**Wire-free robotic lawn mower for large gardens**

**Who needs it and why**
- Owners of big, uneven gardens with banks, who don't want to bury a boundary wire or mow by hand.

**What it must do**
- Keep a lawn of 5,000 m² cut, going over all of it every three days, with at most 16 hours of mowing and charging a day.
- Find its way without a wire in the ground, and avoid objects that it can see.
- Notice when it touches something that it has not seen.
- Cut at least 300 mm wide.
- Set the height of cut by itself, from 25 to 90 mm.
- Climb and cross banks of 30°.

**Limits**
- Size: at most 850 mm long, 520 mm wide and 300 mm high, for narrow paths and low shrubs.
- Mass: at most 16 kg, so that one person can lift it.
- Supply: 18 V.

**Environment and safety**
- Outdoors all season at up to 40 °C, in sun, rain and wet clippings. Protection IPX5.
- EN 50636-2-107. The blades stop within 2 s when someone presses stop, lifts the mower or tips it.

**What it must mate with**
- Our present dock. Its two sprung contacts lie 100 mm apart about the centre line, 175 mm above the floor, and reach 40 mm in over the nose. It charges with 3 A.

**Volume and supply**
- 30,000 a year.
- We have the usual shop and suppliers of a garden-machine maker: presses and sheet-metal work, welding, machining, foundries, plastics and rubber moulders, extruders, powder metal, springs, coating, electronics and final assembly.

The designer's answer:

**What the lawn and the bank ask**

I take a mass of 14 kg. On a 30° bank gravity pulls with 14 × 9.81 × sin 30° = 69 N. Rolling in grass adds about a tenth of the load on the wheels, so the drives must push with 81 N.

A cut of 350 mm at 0.61 m/s covers 770 m² an hour. An 18 V, 10 Ah pack lasts about 1.5 h at an estimated 6.5 A, of which the wheels' brakes take 0.5 A, and the dock's 3 A refills it in 3.3 h. Three days of 16 h then give 15.2 h of mowing, or 11,700 m². If overlap, turns and slow driving cost half of that, 5,800 m² remain. A cut of 300 mm would leave 5,000 m², with nothing to spare, so I aim for 350.

**Three wheels, all driven**

Four wheels on a stiff chassis lift one off uneven ground, or need a pivoting axle. Three always stand.

Two driven front wheels and a free castor would be simpler. Nose up on the bank, however, about half the weight sits on the castor. The front tyres would then need a friction of tan 30° / 0.5 = 1.15, which grass doesn't give. With all three driven, 0.58 is enough, before rolling drag.

The front wheels are 234 mm across. Each has a 4.5 Nm planetary gearmotor, good for 4.5 / 0.117 = 38 N. The 120 mm rear wheel has a 2.5 Nm hub motor and adds 42 N. Together they give 119 N against 81.

Each of the three motors also has a spring-applied brake, which holds the rated torque without current. Shorted windings only slow a wheel, so a stopped mower would creep on a steep bank. Gravity pulls with 69 N there, and the brakes hold 119. They add about 0.3 kg and take an estimated 3 W each to stay open. The front motors are 16 mm longer for them and reach into the hollow seats on the tub.

A front wheel's 12 mm shaft runs in a 6001 bearing in the drive housing. A side load of 60 N at the ground bends it with 7 Nm, or 67 MPa where it narrows to a 10 mm hexagon. This hexagon would press directly moulded plastic with about 23 MPa at the 9 Nm peak. A sintered stainless hub, 17 mm across flats, brings that down to 9 MPa.

**Steering without scuffing the turf**

The rear wheel turns ±100° in a fork. With half the mower's weight on it, turning on the spot takes about 69 N × 0.8 × 15 mm = 0.8 Nm. A 1 Nm worm gearmotor and a 17:51 spur pair give 2.7 Nm after losses, at 90°/s.

The kingpin's two 6804 bearings have their centres only 19 mm apart, because the tail is low. A side load of 55 N at the ground makes 8.5 Nm, so the lower bearing carries 500 N and the pin sees 16 MPa at its 18 mm foot. The bearing's static rating is about 2.3 kN. The lead's port in the foot raises the pin's stress to at most 80 MPa at the hole's edge, and 303 stainless yields at about 190, so both hold.

**Two discs in a short wheelbase**

One disc sweeping 350 mm behind the front wheels needs a wheelbase of 117 + 350 + 62 = 529 mm. The mower would be 861 mm long, which is over the limit. Tucked further forward, the disc would take the battery's place.

Two discs sweep 180 mm each. They stand 170 mm apart across, so their cuts overlap by 10 mm. A stagger of 72 mm keeps the two sweeps 5 mm apart. The wheelbase stays at 396 mm.

Each disc carries three swinging blades that give way to stones. At 3,000 rpm a 3 g blade pulls on its screw with about 21 N. A 0.2 Nm motor drives each disc directly with 63 W, so there is no belt to clog.

**A deck that changes height and rides over bumps**

The deck hangs on four parallel links, 88 mm long, and cuts from 20 to 100 mm. Vertical slides would jam with clippings.

An M6 × 1 lead screw moves a nut between two forked levers on a cross shaft. The thread rises by only 3.4°, so it holds the height without current. The drive's 300 N at the nut become at least 300 × 26 / 88 = 89 N at the deck, which weighs about 21 N. The worst case is a stall at the lowest cut, where the 10 mm shaft bends at 156 MPa.

The shaft can turn 15° freely in its levers, so at cuts up to 80 mm the deck rides up by about 20 mm over a bump. A wall at the sides and rear reaches 5 mm below the blades at every height, and two skids lead it over the ground.

**A shell that feels a hand, a bumper that feels a tree**

A shell floating in every direction could sense both lifting and knocks, but camera and antenna sit on it and must not wander. So it stands on four posts and can only rise, by 5 mm. Two switches open after about 1.3 mm. They are in series with two more under the red stop bar, and the loop cuts all drives. So does a tilt sensor on the main board when the mower tips.

A separate bumper slides back by 14 mm against two springs, and magnets on it work Hall switches.

**Keeping water out**

Main board and battery live in one moulded tub. Sixteen screws hold its lid on a rubber gasket, squeezed from 3.3 to 2.6 mm. Shafts leave through lip seals, and leads through grommets, a bush or a sealed socket. The vision computer has its own finned aluminium pod, since its 5 W need a way out.

**How 30,000 a year are made**

This volume pays for moulds and dies.
- Shell and trim are ASA, which stands sun. The guards are PP, which stands knocks.
- Tub, pans, wheels and deck are PP-GF30 with walls of about 3 mm, draft, and ribs in place of thick sections. The tub's kingpin seats are bored after moulding, because a bearing fit needs it.
- Links, levers and discs are PA6-GF30 for strength.
- Fork, drive housings and camera pod are die-cast A380.
- Brackets are stamped and zinc plated. Blades are stamped from 420 stainless, hardened and ground. Kingpin and lift shaft are turned from stainless bar.

I buy the seven motors, battery, stereo camera, vision computer, satellite receiver, bearings, seals, switches and plugs.

**Leads that cross moving joints**

The cutter leads hang in loops long enough for the whole lift. The hub motor's lead climbs the fork's leg under a cover, passes through the hollow kingpin and lies in a free bow that takes up the twist. Stops at ±100° keep it from winding up. All leads of the shell meet in one sealed 26-pin plug.

**Assembly and service**

The tub gets its wheel drives, tail pan, fork and steering. Lift, deck and main board follow, then the lid. The finished shell goes on its posts and is plugged in through the open nose. Bumper, nose pan and guards close it. Wheels, battery and discs come last.

A blade comes off with one screw. The battery comes out from below, behind a lid with six screws and a strap with two.

**Check against the brief**

- 5,000 m² in three days: met on paper with 5,800 m², except for a strip along walls; to be tested.
- Finding its way and avoiding objects: to be tested.
- Noticing a touch: the Hall switches answer early in the stroke; to be tested. They feel only pushes from the front. The sides and tail, which swing in a turn on the spot, have no sensor: the guards need switches, or the wheels' tacho lines must be shown to tell a touch.
- Width of cut: met, 350 mm against 300.
- Height of cut: the blades reach 20 to 100 mm; not met above 62 mm, because of the battery bay.
- 30° bank: drive force met, 119 N against 81; hold of the brakes met, 119 N against 69; grip on wet grass and crossing the bank to be tested.
- Size: met, 728 × 465 × 266 mm against 850 × 520 × 300; the handle must fit in the 34 mm of height left.
- Mass: 14 kg by estimate. The pieces with their brakes come to about 12.9 kg, which leaves 1.1 kg for leads, buffers and handle; to be weighed with them against the 16 kg.
- 18 V supply: met; the pack and all seven motors are for 18 V.
- IPX5, service at 40 °C and the 2 s stop: to be tested.
- Safety standard: not met without buffers and handle; to be tested with them.
- Dock: spacing and height met on paper; the charging blades stand 100 mm apart and cross the contacts' height. The reach isn't shown, as the contacts reach only about 5 mm past the blades' front edge. If the mower's stopping error in the dock can use that up, the blades must move forward. Docking is to be tested.

Weak spots, and what must change:
- The bumper's springs take about 0.3 J, while the mower carries 2.6 J at full speed. So the controller slows it to 0.3 m/s near anything that the camera sees. That leaves 0.6 J, and the drives brake the other half of it with about 50 N over the last 7 mm of the stroke. When the camera misses something, the rest of the knock goes through the nose pan into the tub. A child whom it misses takes it too, so soft buffers must end the stroke. Their size and stiffness have to be found by measuring the force on a leg.
- At the 100 mm cut the deck has only 2 mm left to ride up. The controller must end the lift at the brief's 90 mm, which leaves about 12.
- The battery bay hangs 62 mm above the lawn and bends taller grass before the blades reach it. To clear a 90 mm cut it must rise by 28 mm, and the nose pan by 5. The wheel drives' seats and flanges hang at 85.5 mm and their fins at 88, so these must be cut back below and the lower screws moved up. Only 5 mm are free under the lift drive, so the pack must have one layer of cells instead of two, in a flatter and longer bay for which the shell's front posts move.
- A strip of about 58 mm stays uncut along walls. May it be trimmed by hand?
- There is no carrying handle. The shell needs one that keeps the blades away from the carrier, and its posts a test under the full weight. Antenna and panel stand over the point of balance, so the handle's place and its hold in the shell have to be worked out.

The model that follows doesn't have the buffers, the handle and the higher bay yet, nor a proven way to feel a touch at the sides and tail. Buffers, handle and this sensing must be in before the mower is released. The higher bay can come later only if you accept an uneven cut above 62 mm until then.

design.py (build123d, millimetres) builds the pieces and their assembly, and ends with product, the parts list, where each made piece names the folder of its shop programs. Its other words: bodies: what moves as one, the first standing still; joins: how the copies of a body hold; joints: a tree, each at 0 in the pose drawn; stops: copies that meet at the end of a range; loops: pins that close a linkage; couples: gears, screws, belts and cables; followers: pushed along until they touch; rolls: how it runs on the floor; springs: their two ends; cables: drawn only; order: each copy with the way it comes from, and how far; show: about six seconds of the product at work; along: threaded on before the wire is fixed; yearly: how many are made in a year; spec: the ratings, loads, sizes and flows of such a product; drives: what moves each axis. Part 1 of 4:

FILE: design.py
"""Three-wheeled robotic lawn mower. X points forward from the front axle, Y to the left, Z up from the lawn."""
import math
from functools import cache

from build123d import *


# ---------------------------------------------------------------- drawing aids
def sin(a):
    return math.sin(math.radians(a))


def cos(a):
    return math.cos(math.radians(a))


def tan(a):
    return math.tan(math.radians(a))


def polar(r, a, x=0, y=0):
    return (x + r * cos(a), y + r * sin(a))


def both(half):
    """A closed outline from its left half, given from front to rear."""
    return [*half, *((p[0], -p[1], *p[2:]) for p in half[::-1] if p[1])]


def pairs(*spots):
    return [(p[0], s * p[1], *p[2:]) for p in spots for s in (-1, 1)]


def rect(x0, x1, y0, y1, r=0):
    return [(x0, y0, r), (x1, y0, r), (x1, y1, r), (x0, y1, r)]


def outline(corners, z=0, grow=0):
    """A closed wire through corners (x, y, radius), grown outward by grow."""
    spots = [Vector(c[0], c[1], z) for c in corners]
    turn = math.copysign(1, sum(a.cross(b).Z for a, b in zip(spots, spots[1:] + spots[:1])))
    bends = []
    for k, corner in enumerate(corners):
        u, v = (spots[k] - spots[k - 1]).normalized(), (spots[(k + 1) % len(spots)] - spots[k]).normalized()
        tip = spots[k] + Vector(u.Y + v.Y, -u.X - v.X) * (turn * grow / (1 + u.dot(v)))
        if len(corner) < 3 or not corner[2]:
            bends.append([tip])
            continue
        half = math.atan2(u.cross(v).Z, u.dot(v)) / 2
        room = min((spots[k] - spots[i]).length * (0.48 if len(corners[i]) > 2 and corners[i][2] else 0.9) for i in (k - 1, (k + 1) % len(spots)))
        r = max(min(corner[2], room / abs(math.tan(half))) + grow * turn * math.copysign(1, half), 0.3)
        leg = r * abs(math.tan(half))
        bends.append([tip - u * leg, tip + (v - u).normalized() * (r / math.cos(half) - r), tip + v * leg])
    edges = []
    for bend, after in zip(bends, bends[1:] + bends[:1]):
        if len(bend) == 3:
            edges.append(Edge.make_three_point_arc(*bend))
        edges.append(Edge.make_line(bend[-1], after[0]))
    return Wire(edges)


def tiers(corners, *levels, on=Plane.XY):
    """A drafted solid: the outline at each level (z, grow), joined by straight walls."""
    return Solid.make_loft([on * outline(corners, z, grow) for z, grow in levels], ruled=True)


def slab(corners, z0, z1, on=Plane.XY):
    return Solid.extrude(on * Face(outline(corners, z0)), on.z_dir * (z1 - z0))


def drafted(corners, z0, z1, grow=0, draft=1, on=Plane.XY):
    """A prism that is largest at z0 and narrows toward z1."""
    return tiers(corners, (z0, grow), (z1, grow - abs(z1 - z0) * tan(draft)), on=on)


def turned(profile, x=0, y=0, on=Plane.XY):
    """A solid of revolution about Z through (x, y); the profile's corners are (r, z, radius)."""
    return on * (Pos(x, y) * Solid.revolve(Plane.XZ * Face(outline(profile)), 360, Axis.Z))


def peg(x, y, d, z0, z1, draft=0.7, on=Plane.XY):
    """A boss or a cored hole: d across at z0, narrowing toward z1."""
    return turned([(0, z0), (d / 2, z0), (d / 2 - abs(z1 - z0) * tan(draft), z1), (0, z1)], x, y, on)


def rod(x, y, d, z0, z1, on=Plane.XY):
    return peg(x, y, d, z0, z1, 0, on)


def hexagon(flats, z0, z1):
    return slab([polar(flats / 2 / cos(30), 60 * k) for k in range(6)], z0, z1)


def ring_of(count, *solids, start=0):
    return [solid.rotate(Axis.Z, start + k * 360 / count) for k in range(count) for solid in solids]


def with_mirror(*solids):
    return [*solids, *(solid.mirror(Plane.XZ) for solid in solids)]


def join(*solids):
    add(list(solids), clean=False)


def cut(*solids):
    add(list(solids), mode=Mode.SUBTRACT, clean=False)


def keep(solid):
    add(solid, mode=Mode.INTERSECT, clean=False)


def corners_of(part, hollow=True, least=6):
    """The edges at which the surface bends by least degrees or more, in an inside corner or in an outside one."""
    sides = {}
    for face in part.faces():
        for edge in face.edges():
            sides.setdefault(edge, []).append((face.normal_at(edge @ 0.5), edge % 0.5))
    return ShapeList(edge for edge, ((normal, way), *other) in sides.items() if other and normal.cross(way).dot(other[0][0]) * (1 if hollow else -1) > sin(least))


def upright(edge):
    return abs((edge % 0.5).Z) > 0.9


def lies_at(edge, *levels):
    return any(all(abs((edge @ t).Z - z) < 0.05 for t in (0, 0.5, 1)) for z in levels)


SIDE = Plane.XZ  # sketches (x, z); its third axis runs to the right, -Y
FRONT = Plane.YZ  # sketches (y, z); its third axis runs forward


def between(rows, at):
    """The row at a station, on curves through the given rows that never overshoot them."""
    k = max(i for i in range(len(rows) - 1) if i == 0 or rows[i][0] <= at)
    rate = lambda i, c: (rows[i + 1][c] - rows[i][c]) / (rows[i + 1][0] - rows[i][0])

    def slope(i, c):
        p, q = rate(max(i - 1, 0), c), rate(min(i, len(rows) - 2), c)
        return 2 * p * q / (p + q) if p * q > 0 else 0

    h = rows[k + 1][0] - rows[k][0]
    t = (at - rows[k][0]) / h
    return [(1 + 2 * t) * (1 - t) ** 2 * rows[k][c] + t * (1 - t) ** 2 * h * slope(k, c) + t * t * (3 - 2 * t) * rows[k + 1][c]
            + t * t * (t - 1) * h * slope(k + 1, c) for c in range(1, len(rows[0]))]


def sunk(section, at, depth):
    """The points (u, v) of section(at), which run anticlockwise, moved so that the lofted surface sinks by depth."""
    points, before, after = ([Vector(*p, s) for p in section(s)] for s in (at, at - 2, at + 2))
    moved = []
    for k, p in enumerate(points):
        sides = [points[i + 1] - points[i] for i in (max(k - 1, 0), min(k, len(points) - 2))]
        a, b = (side.cross(after[k] - before[k]).normalized() for side in sides)
        way = Vector(a.X, a.Y).normalized() + Vector(b.X, b.Y).normalized()
        moved.append(p - way * (2 * depth / (a.dot(way) + b.dot(way))))
    return moved


def curve(points):
    return Edge.make_spline(points, parameters=list(range(len(points)))) if len(points) > 2 else Edge.make_line(*points)


def sculpted(section, start, end, count, creases, floor, on, depth=0):
    """A loft along the plane's third axis. Each section breaks at its creases and is closed at the height floor."""
    wires = []
    for k in range(count):
        at = start + (end - start) * k / (count - 1)
        p = sunk(section, at, depth)
        ends = [0, *creases, len(p) - 1]
        foot = [p[-1], Vector(p[-1].X, floor, at), Vector(p[0].X, floor, at), p[0]]
        wires.append(on * Wire([*(curve(p[i:j + 1]) for i, j in zip(ends, ends[1:])), *(curve(e) for e in zip(foot, foot[1:]))]))
    return Solid.make_loft(wires)


# ---------------------------------------------------------------- main sizes
WALL, SHELL_WALL = 3, 3.5
FILLET = WALL / 2  # in the inside corners of the mouldings
SHUT_OFF = 4  # lean of the faces on which a mould's halves shut
WHEEL_R = 117
AXLE_Z = WHEEL_R
WHEEL_Y = 224  # face of a front wheel
BOSS, PILOT, CLEAR = 8, 3.1, 4.4  # for 3.9 thread-forming screws
SMALL_BOSS, SMALL_PILOT, SMALL_CLEAR = 6, 2.3, 3.4  # for 2.9 thread-forming screws
GROMMET_D, DRAIN_D = 12, 6


def boss(x, y, tip, root, d=BOSS, on=Plane.XY):
    """A screw boss, d across at its tip."""
    return peg(x, y, d, tip, root, -0.6, on)


def pilot(x, y, mouth, end, d=PILOT, on=Plane.XY):
    """A cored pilot hole with a lead-in."""
    way = math.copysign(0.5, end - mouth)
    return turned([(0, mouth - way), (d / 2 + 0.6, mouth - way), (d / 2 + 0.05, mouth + way), (d / 2 + 0.05 - abs(end - mouth) * tan(0.5), end), (0, end)], x, y, on)


# ---------------------------------------------------------------- the shell's skin
# x; crown height; (y, z) of the spine's edge, its shoulder, its foot and the valley or rear shoulder; heights at ROOF_Y
ROOF_Y = (140, 172, 232)
ROOF = [(-480, 200, 56, 196, 70, 194, 78, 192, 88, 190, 156, 130, 81),
        (-430, 215, 60, 210, 76, 207, 84, 205, 93, 203, 173, 148, 101),
        (-380, 226, 66, 220, 82, 217, 89, 215, 98, 213, 186, 164, 122),
        (-320, 235, 70, 228, 88, 224, 95, 222, 104, 220, 194, 170, 126),
        (-250, 242, 72, 235, 90, 230, 97, 228, 107, 224, 196, 170, 121),
        (-165, 246, 70, 239, 90, 231, 97, 228, 108, 225, 197, 170, 119),
        (-135, 246, 69, 239, 89, 229, 94, 223, 107, 219, 200, 188, 170),
        (-105, 246, 68, 239, 88, 228, 92, 217, 106, 216, 216, 219, 228),
        (-60, 244, 66, 238, 87, 224, 90, 209, 105, 216, 235, 251, 280),
        (0, 237, 64, 232, 86, 217, 89, 198, 105, 208, 240, 262, 300),
        (60, 223, 62, 219, 85, 207, 88, 188, 105, 192, 220, 248, 300),
        (90, 215, 61, 211, 84, 201, 87, 187, 105, 186, 203, 234, 296),
        (120, 205, 60, 202, 82, 194, 87, 188, 105, 182, 186, 211, 272),
        (150, 194, 59, 191, 79, 185, 86, 182, 105, 175, 169, 176, 205),
        (176, 184, 57, 182, 76, 177, 84, 175, 103, 169, 161, 160, 170),
        (200, 175, 56, 172, 73, 169, 81, 167, 101, 162, 155, 153, 158),
        (226, 165, 56, 162, 72, 160, 80, 158, 100, 155, 149, 147, 149),
        (256, 153, 56, 150, 72, 148, 80, 147, 100, 145, 141, 139, 139)]
# y; distance of the fascia and the arches' band from the axle, at NOSE_ANGLES above the forward horizontal
NOSE_ANGLES = (-10, 4, 18, 32, 48, 68, 90, 112, 134, 156, 180)
NOSE = [(0, 251, 244, 248, 255, 240, 205, 180, 168, 160, 156, 154),
        (60, 246, 238, 241, 246, 231, 196, 172, 161, 155, 151, 150),
        (110, 231, 222, 218, 217, 205, 177, 158, 150, 146, 145, 145),
        (150, 212, 202, 190, 182, 172, 154, 141, 138, 137, 138, 140),
        (175, 196, 186, 170, 157, 148, 138, 132, 130, 130, 133, 137),
        (200, 176, 165, 150, 140, 133, 128, 125, 125, 127, 131, 134),
        (232, 135, 126, 121, 118, 116, 115, 115, 117, 120, 125, 129)]
ARCH_LIP = [(262, 238), (134, 238, 20), (100, 205, 60), (40, 187, 200), (-170, 181)]  # plan of the arches' lips, at SKIN_FLOOR
ARCH_R, ARCH_Y = 121, 171
SKIN_FLOOR = 84
TOWER = (147, -300, -456)  # upper rear body: half width, where the tail starts to round, its end
SKIRT = (186, -262, -463)
SKIRT_Z, SKIRT_TOP, SKIRT_SLOPE = 106, 133, 40  # lower edge, first crease, lean of the band above it
LEDGE = ((146, 166), (168, 155))


def roof_section(x):
    crown, y1, z1, y2, z2, y3, z3, y4, z4, *outer = between(ROOF, x)
    half = [*zip(ROOF_Y[::-1], outer[::-1]), (y4, z4), (y3, z3), (y2, z2), (y1, z1)]
    return [*half, (0, crown), *((-y, z) for y, z in half[::-1])]


def nose_section(y):
    rows = [(-r[0], *r[1:]) for r in NOSE[:0:-1]] + NOSE
    return [polar(r, a, 0, AXLE_Z) for r, a in zip(between(rows, y), NOSE_ANGLES)]


def tail_bow(sizes, z=0, grow=0):
    half, start, end = sizes[0] + grow, sizes[1], sizes[2] - grow
    return Edge.make_bezier((start, half, z), (start + (end - start) * 0.62, half, z), (end, half * 0.6, z), (end, 0, z))


def on_tail(sizes, share):
    """(x, y, outward heading) at a share of the way round the left half of a tail."""
    bow = tail_bow(sizes)
    spot, way = bow @ share, bow % share
    return (spot.X, spot.Y, math.degrees(math.atan2(-way.X, way.Y)))


def tail_plan(sizes, front, z, grow):
    """Straight sides from front, and a full round tail."""
    bow = tail_bow(sizes, z, grow)
    a = bow @ 0
    ends = [Vector(a.X, -a.Y, z), Vector(front, -a.Y, z), Vector(front, a.Y, z), a]
    return Wire([bow, bow.mirror(Plane.XZ), *(curve(e) for e in zip(ends, ends[1:]))])


def tail_body(sizes, front, *levels):
    return Solid.make_loft([tail_plan(sizes, front, z, grow) for z, grow in levels], ruled=True)


@cache
def roof(depth=0):
    return sculpted(roof_section, ROOF[0][0], ROOF[-1][0], 50, (3, 4, 5, 6, 8, 9, 10, 11), 40, FRONT, depth)


@cache
def nose(depth=0):
    return sculpted(nose_section, -NOSE[-1][0], NOSE[-1][0], 25, (), 50, SIDE, depth)


@cache
def skin(depth=0):
    """The shell's outer body, or the body that lies depth under its surface."""
    floor = SKIN_FLOOR - depth
    (y0, z0), (y1, z1) = LEDGE
    fall = (z0 - z1) / (y1 - y0)
    ledge = [(-200, 60), (200, 60), (200, z0 - (200 - y0) * fall), (120, z0 + (y0 - 120) * fall), (-120, z0 + (y0 - 120) * fall), (-200, z0 - (200 - y0) * fall)]
    crease = SKIRT_TOP - depth * tan(SKIRT_SLOPE / 2)
    with BuildPart() as skirt:
        join(tail_body(SKIRT, -100 - depth, (floor, 1.5 - depth), (crease, -depth), (crease + 55, -depth - 55 * tan(SKIRT_SLOPE))))
        keep(tiers(ledge, (-500, -depth), (0, -depth), on=FRONT))
    with BuildPart() as body:
        join(nose(depth))
        keep(drafted(both(ARCH_LIP), floor, 300, -depth, 1))
        join(tail_body(TOWER, -40, (floor + 20, 2 - depth), (290, -3 - depth)))
        keep(roof(depth))
        join(skirt.part)
    return body.part


def roof_z(x, y):
    """Height of the roof, near enough to end a boss or a pilot hole under it."""
    points = roof_section(x)
    return next(a[1] + (b[1] - a[1]) * (y - a[0]) / (b[0] - a[0]) for a, b in zip(points, points[1:]) if b[0] <= y <= a[0])


# ---------------------------------------------------------------- shell
FASCIA_Z = 125
NOTCH = [(-66, FASCIA_Z - 5), (66, FASCIA_Z - 5), (55, 139, 3), (-55, 139, 3)]  # over the bumper's centre
POD_Z, RAMP_X, RAMP = 207, 68, 13  # floor of the camera's channel, and its ramp to the hood
CHANNEL = both([(186, 41, 10), (-31, 46, 6)])
POD_SCREWS, POD_CABLE = pairs((-14, 32), (56, 32)), (-12, 0)
ANTENNA_X, ANTENNA_Z, ANTENNA_R = -107, 237, 66
ANTENNA_SCREWS = [polar(50, a, ANTENNA_X) for a in (60, 180, 300)]
ANTENNA_CABLE = (ANTENNA_X + 44, 0)
WELL_Z = 220  # floor under the panel and the stop bar
WELL = both([(-150, 40), (-203, 73, 8), (-270, 75, 60), (-312, 64, 8), (-325, 24, 60)])
PANEL_SCREWS, KEY_LEAD = pairs((-205, 58), (-245, 62)), (-230, -17)
STOP_X, STOP_Z, STOP_ARM_Y, STOP_SPRINGS = -260, 225.5, 46, pairs((-302, 28))  # pivot of the stop bar
SWITCH, STOP_SWITCHES, DRAINS = (13.3, 5.3, 6.5), pairs((-297, 10)), pairs((-284, 54))  # sealed microswitches and the well's drains
RAIN_X, RAIN_Z, RAIN_D, RAIN_GATE = -378, 221, 24, 10.3
GATE_RELIEFS, RELIEF_DEPTH = [(ANTENNA_X, ANTENNA_Z, 8), (RAIN_X + RAIN_GATE, RAIN_Z, 2.6)], 0.8  # x, z, d of dimples that clear the gates of antenna ring and rain sensor
CONTACT_Y, CONTACT_X, CONTACT_Z = 50, (182, 226), 154.5
CONTACT_SCREWS = [(191, 11), (207, 11)]  # from the blade's centre plane
LAMP = [(66, 137, 5), (112, 136, 200), (178, 133, 22), (195, 148, 8), (187, 187, 1), (177, 160, 25), (140, 152, 150), (66, 150, 5)]  # seen from the front
LENS_FACE, LENS_SEAT, LENS_EDGE = 0.3, 1.9, -1.2  # under the shell's surface, and inside the lamp's outline
LENS_GATE = 0.4  # the lens ends this much shorter at its inner end, where its gate stands
LAMP_FRAME, FRAME_DEPTH = 1.4, 0.9  # the sunk frame round the lens
LAMP_AT, LAMP_TURN, LAMP_Z, LAMP_PITCH = (181, 130), 31, 143, 52  # lamp board
GUIDE_POSTS, CARRIER_Z, SLEEVE_L = pairs((176, 72)), (123, 131), 16  # the bumper slides on two sleeves
TAIL_RIB_X = 120  # two ribs hold down the tails of the bumper's carrier, so that it cannot tip
SLEEVE_Z = CARRIER_Z[0] - 0.2
# The shell rests by its weight on four posts. Picked up by shell, guards or bumper, it rises before the wheels do, and the lid lets go of two switches
SHELL_MOUNTS, MOUNT_Z, POST_D, SHELL_RISE = pairs((96, 46), (-374, 113)), 178, 9, 5
POST_SLOT = 2.6  # the front wells locate the shell; the rear ones are slots, longer than wide by this, since shell and tub shrink differently
PICKUPS = [(34, 24, POD_Z - WALL), (-268, 0, WELL_Z - WALL)]  # x, y and the ceiling that each switch hangs from
PAN_MOUNTS, PAN_MOUNT_Z = pairs((138, 30), (100, 142)), 170  # screws from the nose pan
LINER_Y, LINER_LUGS, LINER_REACH, LINER_LUG_Z = 169, (-52, 52), 18, 209  # screws from the arch liners
GUARD_LUGS = [(-186, SKIRT[0], 90), *(on_tail(SKIRT, share) for share in (0.14, 0.42, 0.62))]  # x, y on the skirt, heading
LUG_REACH, LUG_Z, LUG_T, LEG = 9, 85, 4, 20  # leg: half width at its root


def lamp_screws():
    return pairs(*(polar(s * LAMP_PITCH / 2, 90 + LAMP_TURN, *LAMP_AT) for s in (-1, 1)))


def contact_screws():
    return [(x, s * CONTACT_Y + y) for s in (-1, 1) for x, y in CONTACT_SCREWS]


def liner_screws():
    return [(x, s * (LINER_Y - LINER_REACH)) for s in (-1, 1) for x in LINER_LUGS]


def lug_screws(lugs=GUARD_LUGS):
    return [polar(LUG_REACH, a, x, y) for x, y, a in lugs]


def contact_slot(y=0):
    return rect(*CONTACT_X, y - 3.6, y + 3.6, 3.4)


def lamp_window(grow=0, shorter=0):
    return tiers([(max(y, LAMP[0][0] + shorter), z, r) for y, z, r in LAMP], (112, grow - 0.5), (330, grow + 1.6), on=FRONT)


def shell_dents(depth=0):
    """Camera channel, antenna seat, panel well and rain sensor seat."""
    floor = [(-60, POD_Z), (RAMP_X, POD_Z), (200, POD_Z - (200 - RAMP_X) * tan(RAMP)), (200, 290), (-60, 290)]
    channel = tiers(CHANNEL, (170, depth), (270, depth + 18)) & tiers(floor, (-90, depth), (90, depth), on=SIDE)
    well = tiers(WELL, (WELL_Z - depth, depth), (270, depth + 1)) - peg(ANTENNA_X, 0, 2 * (ANTENNA_R + 4 - depth), 210, 280, 0.6)
    return [channel, well, peg(ANTENNA_X, 0, 2 * (ANTENNA_R + 0.3 + depth * 0.9), ANTENNA_Z - depth, 270, -1),
            peg(RAIN_X, 0, RAIN_D + 0.3 + 2 * depth, RAIN_Z - depth, 250, -1)]


def shell_rim():
    """All that lies under the shell's lower edge and within its arches."""
    rear = polar(ARCH_R, 180 - SHUT_OFF, 0, AXLE_Z)  # from here the arch's edge runs down on a tangent
    mouth = [(ARCH_R + 9, 40), (ARCH_R + 9, FASCIA_Z + 1), (ARCH_R - 0.5, FASCIA_Z + 6, 8), (ARCH_R - 4, 152), rear, polar(80, 270 - SHUT_OFF, *rear)]
    arch = rod(0, AXLE_Z, 2 * ARCH_R, ARCH_Y, 320, SIDE) + slab(mouth, ARCH_Y, 320, SIDE)
    legs = with_mirror(*(Pos(x, y) * Rot(0, 0, a) * tiers(rect(-12, 30, -LEG, LEG), (LUG_Z, -4), (SKIRT_Z + 2, 0)) for x, y, a in GUARD_LUGS))
    below = slab([(330, 20), (330, FASCIA_Z), (0, FASCIA_Z), (0, SKIRT_Z), (-560, SKIRT_Z), (-560, 20)], -320, 320, SIDE)
    return [below.cut(*legs), slab(NOTCH, 215, 330, FRONT), *with_mirror(arch)]


def lamp_opening():
    return (lamp_window(LAMP_FRAME) - nose(FRAME_DEPTH)) + (lamp_window(LENS_EDGE) - nose(LENS_SEAT)) + (lamp_window(LENS_EDGE - 1.7) - nose(3 * WALL))


def switch_pocket(x, y):
    seat = rect(x - SWITCH[0] / 2, x + SWITCH[0] / 2, y - SWITCH[1] / 2, y + SWITCH[1] / 2)
    return drafted(seat, WELL_Z - 1, WELL_Z + 4.5, 2) - drafted(seat, WELL_Z - 2, WELL_Z + 5, GLUE - 0.05, -0.6)


def pickup_cheeks(x, y, ceiling):
    reach = SWITCH[1] / 2 + GLUE
    return [drafted(rect(x - 5, x + 5, y + s * reach, y + s * (reach + 2)), ceiling + 1, ceiling - 4, 0.05, 0.6) for s in (-1, 1)]


def make_shell():
    bosses = [(x, y, MOUNT_Z, POST_D, PILOT) for x, y in SHELL_MOUNTS] + [(x, y, SLEEVE_Z + SLEEVE_L, BOSS, PILOT) for x, y in GUIDE_POSTS]
    bosses += [(x, y, PAN_MOUNT_Z, BOSS, PILOT) for x, y in PAN_MOUNTS] + [(x, y, LINER_LUG_Z, BOSS, PILOT) for x, y in liner_screws()]
    bosses += [(x, y, CONTACT_Z, SMALL_BOSS, SMALL_PILOT) for x, y in contact_screws()] + [(x, y, LAMP_Z, SMALL_BOSS, SMALL_PILOT) for x, y in lamp_screws()]
    ends = [min(roof_z(x, y), POD_Z - (x - RAMP_X) * tan(RAMP) if abs(y) < 52 and x > 0 else 300) for x, y, *_ in bosses]
    with BuildPart() as room:
        join(skin(SHELL_WALL))
        fillet([edge for edge in corners_of(room.part, hollow=False, least=45) if edge.center().X < -ARCH_R and edge.center().Z > LEDGE[0][1]], SHELL_WALL / 2)
        channel, well, antenna_seat, rain_seat = shell_dents(WALL)
        cut(channel, rain_seat)
        fillet([edge for edge in corners_of(room.part, hollow=False) if min(dent.distance_to(edge @ 0.5) for dent in (channel, rain_seat)) < 0.01], FILLET)
        cut(well, antenna_seat)
        cut(*(boss(x, y, z, end + 8, d) for (x, y, z, d, _), end in zip(bosses, ends)))
        cut(*(drafted(rect(x - 1, x + 1, y - 9, y + 9), 180, CARRIER_Z[1] + 0.3, 0.2, 0.5) - peg(x, y, BOSS + 0.6, 129, SLEEVE_Z + SLEEVE_L, 1) for x, y in GUIDE_POSTS))
        cut(*(drafted(rect(x - 11, x + 11, y - 1, y + 1), 180, SLEEVE_Z + SLEEVE_L + 1, 0.2, 0.5) for x, y in GUIDE_POSTS))
        cut(*(drafted(rib, 200, CARRIER_Z[1] + 0.3, 0.4, 0.5) for _, y in GUIDE_POSTS
              for rib in (rect(TAIL_RIB_X - 1, TAIL_RIB_X + 1, y - 13, y + 13), rect(TAIL_RIB_X - 7, TAIL_RIB_X + 7, y - 1, y + 1))))
    with BuildPart() as shell:
        join(skin())
        cut(*shell_dents())
        cut(room.part)
        cut(*shell_rim())
        cut(*with_mirror(lamp_opening()))
        join(*with_mirror(*(Pos(x, y) * Rot(0, 0, a) * drafted([(-1, 5 - LEG), (LUG_REACH + 4.6, -6, 5), (LUG_REACH + 4.6, 6, 5), (-1, LEG - 5)], LUG_Z, LUG_Z + LUG_T) for x, y, a in GUARD_LUGS)))
        join(*(drafted(rect(STOP_X - 5, STOP_X + 5, y - 1.5, y + 1.5), WELL_Z - 1, STOP_Z) for _, y in pairs((0, STOP_ARM_Y - 5), (0, STOP_ARM_Y + 5))))
        join(*(peg(x, y, 4.6, WELL_Z - 1, WELL_Z + 4, 3) for x, y in STOP_SPRINGS))
        join(*(switch_pocket(x, y) for x, y in STOP_SWITCHES), *(cheek for at in PICKUPS for cheek in pickup_cheeks(*at)))
        cut(*(slab(rect(x - 5, x + 5, y - 1.5, y + 1.5, 1.4), 210, WELL_Z + 1) for x, y in STOP_SWITCHES), *(rod(x, y, 5, 210, WELL_Z + 1) for x, y in DRAINS))
        cut(*(pilot(x, y, z, min(end - 5, z + 11 * hole), hole) for (x, y, z, _, hole), end in zip(bosses, ends)))
        cut(rod(STOP_X, STOP_Z, 5.2, -60, 60, SIDE), *(slab(contact_slot(y), 156, 200) for y in (-CONTACT_Y, CONTACT_Y)))
        cut(*(rod(x, y, CLEAR, 80, 95) for x, y in pairs(*lug_screws())), *(rod(x, y, CLEAR, 200, 260) for x, y in POD_SCREWS))
        cut(*(rod(x, y, SMALL_CLEAR, 210, 260) for x, y in ANTENNA_SCREWS + PANEL_SCREWS))
        cut(*(peg(x, 0, d, z - RELIEF_DEPTH, z + 1, -10) for x, z, d in GATE_RELIEFS))
        cut(rod(*POD_CABLE, 15, 200, 260), *(rod(x, y, 12, 200, 260) for x, y in (ANTENNA_CABLE, (RAIN_X, 0))), rod(*KEY_LEAD, GROMMET_D, 210, 230))
    return shell.part


# ---------------------------------------------------------------- lamps, scoops and contacts
SCOOP = [(8, 78), (126, 78), (112, 104, 14), (70, 122, 60), (8, 112, 6)]
GLUE, PIN_GLUE, SCOOP_T = 0.15, 0.08, 1.7  # bond lines on faces, and round magnets and pins
SCOOP_TOP = [(0, 215), (60, 205), (90, 199), (124, 191)]


def make_left_lamp_lens():
    with BuildPart() as lens:
        join(lamp_window(LENS_EDGE - 0.25, LENS_GATE))
        keep(nose(LENS_FACE))
        cut(nose(LENS_SEAT - GLUE))
    return lens.part


def make_right_lamp_lens():
    return mirror(make_left_lamp_lens(), Plane.XZ)


def scoop_plan():
    return drafted(SCOOP, 170, 225, 0, 0.5) & slab([*SCOOP_TOP, (124, 175), (0, 175)], -140, -70, SIDE)


def make_left_scoop():
    with BuildPart() as scoop:
        join(scoop_plan())
        keep(roof(-SCOOP_T))
        cut(roof(-GLUE))
    return scoop.part


def make_right_scoop():
    return mirror(make_left_scoop(), Plane.XZ)


CONTACT_T, HOLDER_T = 1.2, 2
BLADE_OUTLINE = [(221, 156), (221, 170, 2), (212, 182, 2), (204, 182, 2), (201, 176, 1), (197, 176, 1), (195, 182, 1), (187, 182, 1), (187, 156)]
FOOT_Z, FOOT_Y, BEND_R = CONTACT_Z - HOLDER_T - CONTACT_T, 16, 1.2


def hood_slope(lift):
    """All that lies under the hood's slope at the contacts."""
    (x0, x1), (z0, z1) = CONTACT_X, (roof_z(x, CONTACT_Y) + lift for x in CONTACT_X)
    return slab([(x0 - 9, z0 + 9 * (z0 - z1) / (x1 - x0)), (x1 + 3, z1 - 3 * (z0 - z1) / (x1 - x0)), (x1 + 3, 140), (x0 - 9, 140)], -20, 20, SIDE)


def contact_hollow():
    return drafted(rect(CONTACT_X[0] + 2.2, CONTACT_X[1] - 2.2, -1.9, 1.9, 1.5), CONTACT_Z - 3, 185, 0, 0.6) & hood_slope(-1.2)


def make_contact_holder():
    with BuildPart() as holder:
        join(drafted(contact_slot(), CONTACT_Z - 1, 185, -0.1, 0.6) & hood_slope(0.6))
        join(drafted(rect(CONTACT_X[0] - 1, CONTACT_X[1] + 0.5, -5, FOOT_Y, 2), CONTACT_Z - HOLDER_T, CONTACT_Z))
        cut(contact_hollow(), slab(rect(186.6, 221.4, -0.8, 0.8), 155, 190), *(rod(x, y, SMALL_CLEAR, 150, 160) for x, y in CONTACT_SCREWS))
    return holder.part


def make_charging_contact():
    t, (front, rear) = CONTACT_T, (BLADE_OUTLINE[0][0], BLADE_OUTLINE[-1][0])
    angle = [(-t / 2, 190), (-t / 2, FOOT_Z, BEND_R + t), (FOOT_Y, FOOT_Z), (FOOT_Y, FOOT_Z + t), (t / 2, FOOT_Z + t, BEND_R), (t / 2, 190)]
    with BuildPart() as contact:
        join(slab(angle, rear, front, FRONT))
        keep(slab([(front, 140), *BLADE_OUTLINE[1:-1], (rear, 140)], -30, 30, SIDE))
        cut(*(rod(x, y, SMALL_CLEAR, 140, 160) for x, y in CONTACT_SCREWS))
    return contact.part


# ---------------------------------------------------------------- camera pod
CASE = rect(-34, 76, -45, 45, 5)
CASE_TOP, CASE_WALL, FIN_X, FIN_PITCH, FINS = 246, 3, -4, 6.5, 11
FACE = [(-39, 210.5, 4), (39, 210.5, 4), (52, 228, 8), (34, 259.5, 5), (-34, 259.5, 5), (-52, 228, 8)]
FACE_X, FACE_T, FACE_BORDER = 95, 2.5, 3.8
CAMERA_X, GLASS_X = FACE_X - 14, FACE_X - 1.4
LENSES, LENS_D, WINDOWS, WINDOW_D = [(-27.5, 228.5), (27.5, 228.5)], 18, [(-6.5, 250), (6.5, 250)], 10
FACE_SCREWS, CAMERA_SCREWS = [(-36, 215.5), (36, 215.5)], [(-22, 246), (22, 246)]
COMPUTER_SCREWS, COMPUTER_Z = [(2, -24), (2, 24), (42, -24), (42, 24)], 216
HOOD = [(-62, 251.5, 49, 59), (76, 266, 48, 62), (104, 265, 46, 61)]  # x, top, half width on top and at HOOD_LOW
HOOD_LOW, HOOD_WALL, HOOD_SEAT = 236, 2.4, 228
POD_SEAL_T, POD_SEAL_GAP, POD_SEAL, CAMERA_CABLE_Z = 2, 1.4, (rect(-34.5, 76, -45.5, 45.5, 5), rect(-30.5, 72.5, -41.5, 41.5, 2)), 234
HOOD_EDGE = [(-70, 247.5), (-38, 246), (78, 235, 12), (90, 243), (105, 264), (120, 264)]


def tapped(x, y, face, way=-1, on=Plane.XY):
    """A blind M3 hole for a screw that goes in by 4.4 at most."""
    return turned([(0, face - way), (1.5, face - way), (1.5, face + 5.2 * way), (1.25, face + 5.2 * way), (1.25, face + 6 * way), (0, face + 6.75 * way)], x, y, on)


def camera_casting():
    with BuildPart() as housing:
        join(drafted(CASE, CASE_TOP, POD_Z))
        for k in range(FINS):
            join(drafted(rect(FIN_X + k * FIN_PITCH - 1.6, FIN_X + k * FIN_PITCH + 1.6, -49.5, 49.5), CASE_TOP, POD_Z + 3, 0, 1))
        cut(drafted(CASE, CASE_TOP + 1, POD_Z + CASE_WALL, -CASE_WALL, 1.6))
        join(*(peg(x, y, 9, POD_Z + 1, COMPUTER_Z, 3) for x, y in COMPUTER_SCREWS), *(peg(x, y, 11, POD_Z + 1, HOOD_SEAT, 2) for x, y in POD_SCREWS))
        join(*with_mirror(drafted(rect(68, 74, FACE_SCREWS[1][0] - 5, 43), POD_Z + 1, FACE_SCREWS[1][1] + 4.5, 0, 3)))
        cut(*(peg(x, y, 5.4, HOOD_SEAT + 1, POD_Z - 1, 1.3) for x, y in POD_SCREWS), peg(*POD_CABLE, 12.2, POD_Z + 4, POD_Z - 1, 1.3))
    return housing.part


def make_camera_housing():
    with BuildPart() as housing:
        join(camera_casting())
        cut(*(tapped(x, y, COMPUTER_Z) for x, y in COMPUTER_SCREWS), *(tapped(y, z, CASE[1][0] - 0.5, on=FRONT) for y, z in FACE_SCREWS), rod(0, CAMERA_CABLE_Z, GROMMET_D, 70, 80, FRONT))
    return housing.part


def make_camera_face():
    back = CASE[1][0]
    with BuildPart() as face:
        join(tiers(FACE, (back, 0), (FACE_X - 2, -0.5), (FACE_X, -2.5), on=FRONT))
        cut(tiers(FACE, (back - 1, -FACE_T), (FACE_X - FACE_T - 1.2, -FACE_T - 0.6), on=FRONT))
        fillet(corners_of(face.part, least=45), FACE_T / 2)
        cut(tiers(FACE, (FACE_X - 0.3, -FACE_BORDER), (FACE_X + 1, 0.3 - FACE_BORDER), on=FRONT))
        join(*((boss(y, z, back - 1, FACE_X - 3, 9.4, FRONT) & drafted(FACE, back - 2, FACE_X, -0.6, 1, FRONT)) - drafted(CASE, CASE_TOP, POD_Z) for y, z in FACE_SCREWS))
        join(*(boss(y, z, CAMERA_X, FACE_X - 3, SMALL_BOSS, FRONT) for y, z in CAMERA_SCREWS))
        cut(*(pilot(y, z, CAMERA_X, FACE_X - 3, SMALL_PILOT, FRONT) for y, z in CAMERA_SCREWS))
        for spots, d in ((LENSES, LENS_D), (WINDOWS, WINDOW_D)):
            cut(*(turned([(0, 85), (d / 2 - 1.5, 85), (d / 2 - 1.5, GLASS_X), (d / 2 + 0.1, GLASS_X), (d / 2 + 0.1, 99), (0, 99)], y, z, FRONT) for y, z in spots))
        cut(*(turned([(0, 70), (1.7, 70), (1.7, back + FACE_T), (3, back + FACE_T), (3.25, 99), (0, 99)], y, z, FRONT) for y, z in FACE_SCREWS))
    return face.part


def hood_body(depth=0):
    wires = []
    for k, (x, top, narrow, wide) in enumerate(HOOD):
        lean = (wide - narrow) / (top - HOOD_LOW)
        foot = wide + 12 * lean
        wires.append(FRONT * outline([(-foot, HOOD_LOW - 12), (foot, HOOD_LOW - 12), (narrow, top, 5), (-narrow, top, 5)], x + (k - 1) * depth, -depth))
    return Solid.make_loft(wires, ruled=True)


def hood_rim():
    return slab([*HOOD_EDGE, (120, 190), (-70, 190)], -120, 120, SIDE)


def make_camera_hood():
    with BuildPart() as hood:
        join(hood_body())
        cut(hood_body(HOOD_WALL), hood_rim(), rod(ANTENNA_X, 0, 2 * (ANTENNA_R + 4.2), 220, 280))
        rim = CASE_TOP + POD_SEAL_GAP
        join((drafted(CASE, rim, 270, -0.6, -0.6) - drafted(CASE, rim - 1, 271, -2.5, 0.6)) & hood_body(1))  # presses the pod's seal
        fillet(corners_of(hood.part, least=45), HOOD_WALL / 2)
        join(*(boss(x, y, HOOD_SEAT, between(HOOD[:2], x)[0] - 1.2) for x, y in POD_SCREWS))
        cut(*(pilot(x, y, HOOD_SEAT, between(HOOD[:2], x)[0] - 2.8) for x, y in POD_SCREWS))
    return hood.part


def flat_seal(outside, inside, thickness):
    with BuildPart() as seal:
        with BuildSketch():
            add(Face(outline(outside)))
            add(Face(outline(inside)), mode=Mode.SUBTRACT)
        extrude(amount=thickness, dir=(0, 0, 1))
    return seal.part


def make_pod_seal():
    return flat_seal(*POD_SEAL, POD_SEAL_T)


TRAY_ON = Plane(origin=(RAMP_X, 0, POD_Z + 0.1), x_dir=(cos(RAMP), 0, -sin(RAMP)), z_dir=(sin(RAMP), 0, cos(RAMP)))
TRAY = both([(76, 43.5, 6), (10, 46.5, 1)])


def make_camera_tray():
    with BuildPart() as tray:
        join(tiers(TRAY, (0, 0), (1.4, -0.05), (2.2, -0.9)))
    return tray.part


# ---------------------------------------------------------------- antenna, panel, stop bar, rain sensor
RING_TOP, CAP_R, CAP_TOP = 249, 69.5, 265
RECEIVER_SCREWS, RECEIVER_Z = [(0, -24), (0, 24)], 247.2


def make_antenna_ring():
    r = ANTENNA_R
    with BuildPart() as ring:
        join(turned([(0, ANTENNA_Z), (r - 0.3, ANTENNA_Z), (r, RING_TOP), (r - 3, RING_TOP), (r - 3.3, ANTENNA_Z + 2.2, FILLET), (0, ANTENNA_Z + 2.2)]))
        join(*(boss(x, y, RECEIVER_Z, ANTENNA_Z + 1, SMALL_BOSS) for x, y in RECEIVER_SCREWS))
        cut(*(pilot(x, y, RECEIVER_Z, ANTENNA_Z + 1.4, SMALL_PILOT) for x, y in RECEIVER_SCREWS))
        cut(*(rod(x - ANTENNA_X, y, SMALL_CLEAR, 230, 245) for x, y in ANTENNA_SCREWS), rod(ANTENNA_CABLE[0] - ANTENNA_X, 0, 12, 230, 245))
    return ring.part


def make_antenna_cap():
    r, low = CAP_R, RING_TOP - 1
    with BuildPart() as cap:
        with BuildSketch(Plane.XZ):
            with BuildLine():
                Polyline((r - 0.3, low + 6), (r, low), (r - 3.2, low), (r - 3.25, RING_TOP + 1.6), (r - 8, RING_TOP + 1.6), (r - 8.1, low + 5.8))
                ThreePointArc((r - 8.1, low + 5.8), (36, CAP_TOP - 5.3), (0, CAP_TOP - 2.5))
                Line((0, CAP_TOP - 2.5), (0, CAP_TOP))
                ThreePointArc((0, CAP_TOP), (36, CAP_TOP - 2.7), (r - 2, low + 7.2))
                Line((r - 2, low + 7.2), (r - 0.3, low + 6))
            make_face()
        revolve(axis=Axis.Z)
        join(*(boss(x - ANTENNA_X, y, ANTENNA_Z + 2.2, CAP_TOP - 6.6, SMALL_BOSS) for x, y in ANTENNA_SCREWS))
        cut(*(pilot(x - ANTENNA_X, y, ANTENNA_Z + 2.2, CAP_TOP - 8.5, SMALL_PILOT) for x, y in ANTENNA_SCREWS))
    return cap.part


PANEL_END, PANEL_WALL, PANEL_TILT = -267, 2.2, 2.5
PANEL_ON = Plane(origin=(-225, 0, 243.5), x_dir=(cos(PANEL_TILT), 0, sin(PANEL_TILT)), z_dir=(-sin(PANEL_TILT), 0, cos(PANEL_TILT)))
KEYPAD, KEYS = rect(-32, 26, -40, 40, 6), [(-22, y) for y in (-27, -9, 9, 27)]
KEY_BOARD, KEY_BOARD_Z, KEY_BOARD_SCREWS = rect(-252, -200, -30, 30, 3), 228, pairs((-205, 25), (-247, 25))
KEY_ROOM, KEY_TAIL_X = rect(-255.5, -196.5, -33.5, 33.5, 4), -213.5  # a wall round the board presses a foam seal on the well's floor
KEY_SEAL = rect(-258, -194, -36, 36, 6), rect(-253.5, -198.5, -31.5, 31.5, 2)


def panel_body(depth=0):
    ridge = [(-90, -40), (90, -40), (90, -9.5), (44, 0), (-44, 0), (-90, -9.5)]
    with BuildPart() as body:
        join(drafted(WELL, WELL_Z - depth, 255, -0.3 - depth))
        keep(PANEL_ON * tiers(ridge, (-60, -depth), (90, -depth), on=FRONT))
        keep(drafted(rect(PANEL_END, -140, -90, 90), WELL_Z - 5, 255, -depth))
        cut(peg(ANTENNA_X, 0, 2 * (ANTENNA_R + 4.3 + depth), 210, 260, -0.8))
    return body.part


def make_panel():
    with BuildPart() as panel:
        join(panel_body())
        cut(panel_body(PANEL_WALL))
        lip = WELL_Z + POD_SEAL_GAP
        join((drafted(KEY_ROOM, lip, 250, 0.9, -0.6) - drafted(KEY_ROOM, lip - 1, 251, -0.9, 0.6)) & panel_body(0.8))
        fillet(corners_of(panel.part), PANEL_WALL / 2)
        cut(tiers(rect(PANEL_END - 5, PANEL_END + 5, -56, 56), (WELL_Z - 1, 0.5), (WELL_Z + 13, 0)))
        join(*(boss(x, y, WELL_Z, 250, SMALL_BOSS) & panel_body(0.8) & slab(WELL, WELL_Z, 260) for x, y in PANEL_SCREWS))
        join(*(boss(x, y, KEY_BOARD_Z + 1.6, 250, SMALL_BOSS) & panel_body(0.8) for x, y in KEY_BOARD_SCREWS))
        join(*(drafted(rect(STOP_X - 3, STOP_X + 3, y - 1, y + 1), 240.5, STOP_Z + 2.7, 0.1) for _, y in pairs((0, STOP_ARM_Y - 5))))
        cut(*(pilot(x, y, WELL_Z, WELL_Z + 17, SMALL_PILOT) for x, y in PANEL_SCREWS))
        cut(*(pilot(x, y, KEY_BOARD_Z + 1.6, 241 + (x + 225) * tan(PANEL_TILT), SMALL_PILOT) for x, y in KEY_BOARD_SCREWS))
        cut(PANEL_ON * slab(rect(10, 13, -8, 8, 1), -5, 5), PANEL_ON * slab(rect(-1.5, 3.5, 10.5, 23.5, 1), -5, 5))  # for the keypad's tail and the status lights
    return panel.part


def make_panel_seal():
    return flat_seal(*KEY_SEAL, POD_SEAL_T)


STOP_FRONT, STOP_TILT, STOP_TRAVEL, STOP_SEAT = PANEL_END - 1.5, 5, 4.5, 241
STOP_FINGER = (-301.4, 231.3)  # x, z of the rib that works both switches: 3.3 of travel, 1 past their switching point
SWITCH_HINGE, SWITCH_LEVER, SWITCH_SLOPE = (5.4, 0, SWITCH[2] + 0.4), 13, 18
PICKUP_SLOPE, PICKUP_REACH = 3, 11  # a pickup switch's lever as the lid holds it: it breaks after 1.3 of the shell's rise
STOP_ON = Plane(origin=(STOP_FRONT, 0, 246.5), x_dir=(cos(STOP_TILT), 0, sin(STOP_TILT)), z_dir=(-sin(STOP_TILT), 0, cos(STOP_TILT)))
STOP_SECTION = [(-90, -40), (90, -40), (90, -14), (61, -8.5), (50, -1.5, 4), (0, 2, 500), (-50, -1.5, 4), (-61, -8.5), (-90, -14)]


def stop_body(depth=0):
    with BuildPart() as body:
        join(tiers(WELL, (STOP_Z - depth, -1.6 - depth), (238, -1.9 - depth), (256, -8 - depth)))
        keep(STOP_ON * tiers(STOP_SECTION, (-80, -depth), (20, -depth), on=FRONT))
        keep(tiers(rect(-350, STOP_FRONT, -95, 95), (STOP_Z - 5, -depth), (241, -0.4 - depth), (256, -11 - depth)))
    return body.part


def make_stop_bar():
    x, z = STOP_FINGER
    with BuildPart() as bar:
        join(stop_body())
        cut(stop_body(PANEL_WALL))
        fillet(corners_of(bar.part), PANEL_WALL / 2)
        join(*(drafted(rect(STOP_FRONT - 16, STOP_FRONT - 1, y - 1.2, y + 1.2), 250, STOP_Z + 1, 0, 0.6) & stop_body(1) for _, y in pairs((0, STOP_ARM_Y))))
        join(drafted(rect(x - 1, x + 1, -15, 15), z, 250, 0, -0.6) & stop_body(1))
        fillet(corners_of(bar.part, least=45), 1)
        for _, y in pairs((0, STOP_ARM_Y)):
            join(tiers(rect(STOP_FRONT - 1.5, STOP_X + 14, y - 3, y + 3), (STOP_Z - 2.8, -0.1), (STOP_Z, 0), (STOP_Z + 5, -0.1)), rod(STOP_X, STOP_Z, 5, -y - 7, -y + 7, SIDE))
            join(peg(STOP_X + 11, y, 4.6, STOP_Z - 1, WELL_Z, 2))
            cut(drafted(rect(STOP_FRONT + 1, STOP_X + 12, y - 1, y + 1), STOP_Z + 6, STOP_Z + 0.5))
        join(*(boss(x, y, STOP_SEAT, 250, 7.6) & stop_body(1) for x, y in STOP_SPRINGS), *(peg(x, y, 4.4, STOP_SEAT + 1, STOP_SEAT - 4, 3) for x, y in STOP_SPRINGS))
    return bar.part


RAIN_TILT, RAIN_TOP, ELECTRODES = 10, 228, [(0, -4), (0, 4)]


def rain_slope(z):
    """All that lies under the sensor's sloping face."""
    return Pos(0, 0, z) * Rot(0, -RAIN_TILT, 0) * slab(rect(-20, 20, -20, 20), -20, 0)


def make_rain_sensor():
    with BuildPart() as sensor:
        join(peg(0, 0, RAIN_D, RAIN_Z, 235, 2) & rain_slope(RAIN_TOP + 1))
        cut(peg(0, 0, RAIN_D - 5, RAIN_Z - 1, 235, 2) & rain_slope(RAIN_TOP - 2.8), peg(0, 0, 16, 235, 224, 2) - rain_slope(RAIN_TOP - 0.2))
        cut(*(rod(x, y, 3 + 2 * PIN_GLUE, 215, 235) for x, y in ELECTRODES))
    return sensor.part


# ---------------------------------------------------------------- bumper
BUMPER = both([(252, 22, 500), (245, 72, 400), (226, 128, 300), (200, 184, 200), (169, 227, 6), (140, 224)])
BUMPER_Z, BUMPER_SEAM, BUMPER_WALL, BUMPER_TRAVEL = (90, CARRIER_Z[0]), 65, 2.6, 14
BUMPER_EDGE = [(100, 94), (175, 91), (290, 113)]  # its lower edge rises toward the nose
BUMPER_BACK = both([(205, 0), (203, 66), (184, 122), (156, 168), (139, 205), (139, 240), (100, 240)])
BUMPER_SCREWS = [(214, 40), (207, 95), (174, 160)]
BUMPER_PEGS = [(243.4, 70), (223.7, 129)]
CARRIER = both([(224, 0), (223, 80, 60), (204, 120, 80), (176, 172, 6), (158, 160, 6), (168, 122, 20), (166, 60, 4), (192, 52, 8), (196, 0)])
SPRING_SLOT, BUMPER_SPRING_Z, CARRIER_TAIL = 42, CARRIER_Z[0] + 3.2, TAIL_RIB_X - 6
# The Hall switch lets go within the first 3.5 of the stroke. The camera slows the mower to 0.3 m/s near anything that it sees, and from there it brakes in 7 mm.
BUMP_HALL = 4.5  # ahead of the lamp board's middle; at rest the magnet lies 3.7 behind it and gives 35 mT
BUMP_MAGNETS, BUMP_MAGNET_Z = pairs(polar(BUMP_HALL, LAMP_TURN, LAMP_AT[0] - 3.7, LAMP_AT[1])), LAMP_Z - 2.8


def bumper_body(depth=0):
    low, top = BUMPER_Z
    return tiers(BUMPER, (low - depth, -depth), (top - 3.5 - depth / 2, -0.4 - depth), (top - depth, -4 - depth * 1.3))


def bumper_rim():
    return slab([*BUMPER_EDGE, (290, 40), (100, 40)], -290, 290, SIDE)


def bumper_bosses(spots):
    join(*(boss(x, y, BUMPER_Z[1] - 14, BUMPER_Z[1] - 1) for x, y in spots))
    cut(*(pilot(x, y, BUMPER_Z[1], BUMPER_Z[1] - 11.8) for x, y in spots))


def bumper_ramp(depth=0):
    return tiers(BUMPER, (BUMPER_Z[1] - 3 - depth, -1 - depth * 0.9), (136.5 - depth, -11 - depth * 0.9)) & tiers(rect(229, 270, -62, 62), (110, 1 - depth), (124, -depth), (140, -11 - depth))


def make_bumper_centre():
    with BuildPart() as centre:
        join(bumper_body(), bumper_ramp())
        cut(bumper_body(BUMPER_WALL), bumper_ramp(BUMPER_WALL), slab(BUMPER_BACK, 80, 150), bumper_rim())
        keep(drafted(rect(150, 280, -BUMPER_SEAM + 0.5, BUMPER_SEAM - 0.5), 85, 150, 0, 0.6))
        bumper_bosses(pairs(BUMPER_SCREWS[0]))
    return centre.part


def wing_notch():  # ends the wing's rear wall square
    return drafted(rect(130, 147, 175, 206), 85, BUMPER_Z[1] + 1, 0, SHUT_OFF)


def make_left_bumper_wing():
    with BuildPart() as wing:
        join(bumper_body())
        cut(bumper_body(BUMPER_WALL), slab(BUMPER_BACK, 80, 150), bumper_rim(), wing_notch())
        keep(drafted(rect(100, 280, BUMPER_SEAM + 0.5, 260), 85, 150, 0, 0.6))
        bumper_bosses(BUMPER_SCREWS[1:])
        join(*(peg(x, y, 2, 108, between(BUMPER_EDGE[1:], x)[0] - 2.5, 2) for x, y in BUMPER_PEGS))
    return wing.part


def make_right_bumper_wing():
    return mirror(make_left_bumper_wing(), Plane.XZ)


def spring_pockets():
    """Open below, where the wings close them. Their sides lean for the shut-off in the slot; the spring's seat stays square."""
    low, top = CARRIER_Z[0] - 1, BUMPER_SPRING_Z + 3.2
    return [drafted(rect(x + 6, x + SPRING_SLOT + 2, y - 3.55, y + 3.55), low, top, 0, SHUT_OFF) & drafted(rect(x, x + SPRING_SLOT, y - 5, y + 5), low, top, 0, 0.6) for x, y in GUIDE_POSTS]


def make_bumper_carrier():
    low, top = CARRIER_Z
    with BuildPart() as carrier:
        join(drafted(CARRIER, low, top))
        cut(tiers(CARRIER, (low + 3, -2.6), (top + 1, -2.4)))
        for x, y in GUIDE_POSTS:
            join(drafted(rect(CARRIER_TAIL, x + SPRING_SLOT + 3.5, y - 7, y + 7, 3), low, top))
            cut(drafted(rect(CARRIER_TAIL + 2.6, x - 7, y - 4.3, y + 4.3, 1), top + 1, low + 3))
            cut(drafted(rect(x - 4.1, x + 5.1 + BUMPER_TRAVEL, y - 4.3, y + 4.3, 4), low - 1, top + 1, 0, -0.6))
        cut(*spring_pockets())
        join(*(boss(x, y, BUMP_MAGNET_Z, low + 1, 9.4) for x, y in BUMP_MAGNETS))
        cut(*(hole for x, y in BUMP_MAGNETS for hole in (rod(x, y, 6 + 2 * PIN_GLUE, BUMP_MAGNET_Z - 3, BUMP_MAGNET_Z + 1), peg(x, y, 5, low - 1, BUMP_MAGNET_Z - 5))))
        cut(*(rod(x, y, CLEAR, low - 1, top) for x, y in pairs(*BUMPER_SCREWS)))
    return carrier.part


# ---------------------------------------------------------------- guards and combs
GUARD = (223, -232, -477)
GUARD_FRONT = both([(-141, 212), (-166, 226), (-166, 250), (-520, 250)])
GUARD_Z, GUARD_SEAM, GUARD_WALL, TAIL_GUARD_Z = (59, 104.5), -352, 3, 68
GUARD_STEP = [(GUARD_SEAM + 0.4, TAIL_GUARD_Z), (-316, TAIL_GUARD_Z + 4), (-302, GUARD_Z[0] - 1)]  # in the lower edge
GUARD_FOOT = [(-122, 204), (-122, 219, 3), (-138, 225, 10), (-190, 223.5), (-190, 204)]
LOUVRES = [on_tail(GUARD, share) for share in (0.37, 0.42, 0.53, 0.58, 0.63, 0.74)]
COMB_AT, COMB_SCREW, COMB_TEETH = (-159, 202), 10, (96, 79, 62)

def guard_body(depth=0):
    low, top = GUARD_Z
    band = tail_body(GUARD, -130, (low - depth, -depth), (top - 2.5 - depth * 0.6, -0.8 - depth), (top - depth, -8 - depth))
    return band & drafted(GUARD_FRONT, low - 5, top + 5, -depth)


def guard_band(low):
    with BuildPart() as band:
        join(guard_body())
        cut(guard_body(GUARD_WALL), tail_body(SKIRT, -100, (40, -3.6), (110, -4)), slab(rect(-500, -100, -240, 240), 40, low))
        cut(*with_mirror(*(Pos(x, y) * Rot(0, 0, a) * slab([(-14, LEG + 3), (2.4, LEG + 1, 1), (2.4, -LEG - 1, 1), (-14, -LEG - 3 - 16 * (a > 105))], 95, 110) for x, y, a in GUARD_LUGS)))
    return band.part


def guard_bosses(spots, tip=LUG_Z + LUG_T):
    join(*(boss(x, y, tip, GUARD_Z[1] - 2) for x, y in spots))
    cut(*(pilot(x, y, tip, GUARD_Z[1] - 2.5) for x, y in spots))


def comb_opening():
    return drafted(rect(-150, -130, 140, 209.6), GUARD_Z[1] - GUARD_WALL, 40, 0, -3)


def make_left_guard():
    low = GUARD_Z[0]
    with BuildPart() as guard:
        join(guard_band(low))
        keep(slab([(-100, 40), (-100, 120), (GUARD_SEAM + 0.4, 120), *GUARD_STEP, (GUARD_STEP[2][0], 40)], -250, -100, SIDE))
        join(tiers(GUARD_FOOT, (low, 0), (low + 11, -0.3)).cut(tiers(GUARD_FOOT, (low - 1, -2.6), (low + 8.5, -2.9)), guard_body(1), slab(rect(-200, -100, 190, 211), 40, 90)))
        cut(comb_opening())
        guard_bosses(lug_screws(GUARD_LUGS[:2]) + [(COMB_AT[0] - COMB_SCREW, COMB_AT[1])])
    return guard.part


def make_right_guard():
    return mirror(make_left_guard(), Plane.XZ)


def tail_guard_slots():
    return with_mirror(*(Pos(x, y) * Rot(0, 0, a) * tiers(rect(-14, 26, -3.5, 3.5), (50, 2), (GUARD_Z[1] - 9, 0)) for x, y, a in LOUVRES))


def make_tail_guard():
    with BuildPart() as guard:
        join(guard_band(TAIL_GUARD_Z))
        keep(slab(rect(-520, GUARD_SEAM - 0.4, -250, 250), 40, 120))
        cut(*tail_guard_slots())
        guard_bosses(pairs(*lug_screws(GUARD_LUGS[2:])))
    return guard.part


def comb_hole():
    return rod(-COMB_SCREW, 0, CLEAR, 20, LUG_Z + LUG_T + 1)


def make_comb():
    top = LUG_Z + LUG_T
    with BuildPart() as comb:
        join(drafted(rect(-6.5, 6.5, COMB_TEETH[-1] - 3, COMB_TEETH[0] + 3, 2), -3, 0, on=FRONT))
        join(*(tiers(rect(-5.5, 5.5, z - 2.1, z + 2.1, 1.5), (-1, 0), (32, -0.9), on=FRONT) for z in COMB_TEETH))
        join(drafted(rect(-5.5, 5.5, LUG_Z, top), -2, -COMB_SCREW - 5, 0, 0.6, FRONT))
        cut(comb_hole())
    return comb.part


# ---------------------------------------------------------------- front wheels (z runs outward from the wheel's face)
RIM_R, TYRE_R, TYRE_Z, WEB_Z = 101, 106, (-48, -1), -22
LUG_ROWS, LUG_COUNT = [(-9, 0), (-24.5, 12), (-40, 6)], 15  # z, turn
HUB_Z, HUB_FLATS, HUB_PLAY = (-33, -9), 10, 0.2  # takes the gear motor's 10 mm hexagon shaft, as sintered
HUB_OUTSIDE, HUB_FLANGE, HUB_BOSS_R = 17, (23, 2.5), 12.8  # the steel hub that the wheel is moulded round
COVER = [(96.7, -0.7), (92, -0.7), (24, 4.2), (23, 6), (15, 6)]  # r, z of its face
COVER_T, COVER_SCREWS = 2.4, [polar(76, -72 + 72 * k) for k in range(5)]
POCKET = [(8, -27), (-3, -90), (-26, -87), (-46, -77), (-47, -48), (-13, -25)]
POCKET_FLOOR, POCKET_Z = [(3, -32), (-6, -81), (-20, -80), (-35, -74), (-24, -52), (-9, -31)], -11
SPOKE_STEP = [(7, -30), (13, -30), (1.5, -88), (-4, -86)]  # shallow step along each spoke
SPOKE_FACET = [(-22, -36), (-44, -52), (-44, -73), (-63, -57)]  # shallow facet behind each window


def rim_band(grow=0):
    low, top = TYRE_Z
    return [(RIM_R + grow - 0.4, low), (RIM_R + grow, WEB_Z - 1.5), (RIM_R + grow - 0.4, top - 3.5)]


def hub_blank():
    """The outside of the wheel's hub: a hexagon with a flange at its inner end."""
    low, top = HUB_Z
    return hexagon(HUB_OUTSIDE, low + 1, top) + rod(0, 0, HUB_FLANGE[0], low, low + HUB_FLANGE[1])


def hub_socket(z0, z1):
    return hexagon(HUB_FLATS + HUB_PLAY, z0, z1)


def make_wheel_hub():
    with BuildPart() as hub:
        join(hub_blank())
        cut(hub_socket(HUB_Z[0] - 1, HUB_Z[1] + 1))
    return hub.part


def make_wheel():
    low, top = TYRE_Z
    r, foot = HUB_BOSS_R, HUB_Z[0] + HUB_FLANGE[1]
    rib, gusset = rect(r - 1, RIM_R - 2.5, -1.2, 1.2), [(5, WEB_Z), (5, HUB_Z[0] + 3), (30, HUB_Z[0] + 3), (RIM_R, low + 2), (RIM_R, WEB_Z)]
    with BuildPart() as wheel:
        join(turned([(0, foot), (r - 0.1, foot), (r, WEB_Z - 3), (RIM_R - 3.6, WEB_Z - 3), (RIM_R - 3.2, low), *rim_band(), (RIM_R - 3.2, top - 3.5),
                     (RIM_R - 3.6, WEB_Z), (r, WEB_Z), (r - 0.2, HUB_Z[1]), (0, HUB_Z[1])]))
        join(*ring_of(5, drafted(rib, WEB_Z - 1, POCKET_Z - 1.5), start=36), *ring_of(10, drafted(rib, WEB_Z - 2, low, 0.1, 0.6) & slab(gusset, -5, 5, SIDE), start=18))
        fillet([edge for edge in corners_of(wheel.part) if upright(edge) or lies_at(edge, WEB_Z, WEB_Z - WALL)], FILLET)
        cut(hexagon(HUB_OUTSIDE, HUB_Z[0], HUB_Z[1] + 1), *(rod(x, y, SMALL_CLEAR, WEB_Z - 5, WEB_Z + 1) for x, y in COVER_SCREWS))
    return wheel.part


def lug(z, turn):
    return Rot(0, 0, turn) * Pos(0, 0, z) * tiers([(0, -7), (3.6, -5.5), (3.6, 5.5), (0, 7), (-3.6, 5.5), (-3.6, -5.5)], (TYRE_R - 1.5, 0.3), (WHEEL_R, -1.5), on=FRONT)


def make_tyre():
    low, top = TYRE_Z
    with BuildPart() as tyre:
        join(turned([*rim_band(), (RIM_R - 0.4, top), (TYRE_R - 1, top), (TYRE_R, top - 1), (TYRE_R, low + 1), (TYRE_R - 1, low)]))
        join(*ring_of(LUG_COUNT, *(lug(z, turn) for z, turn in LUG_ROWS), start=-90))
    return tyre.part


def pocket(grow):
    """One of the cover's five windows, with its sloping facets."""
    face = lambda x, y: between(COVER[2:0:-1], math.hypot(x, y))[0] + 0.7
    mouth = [Vector(v.X, v.Y, face(v.X, v.Y)) for v in (edge @ 0 for edge in outline(POCKET, 0, grow * 1.3).edges())]
    floor = [edge @ 0 for edge in outline(POCKET_FLOOR, POCKET_Z - (grow == 0) * 0.02, grow * 0.8).edges()]
    return Solid.make_loft([Wire.make_polygon(ring) for ring in (floor, mouth, [Vector(v.X, v.Y, 12) for v in mouth])], ruled=True)


def cover_body(depth=0):
    return turned([*((r, z - depth) for r, z in COVER), (0, COVER[-1][1] - depth), (0, -30), (COVER[0][0], -30)])
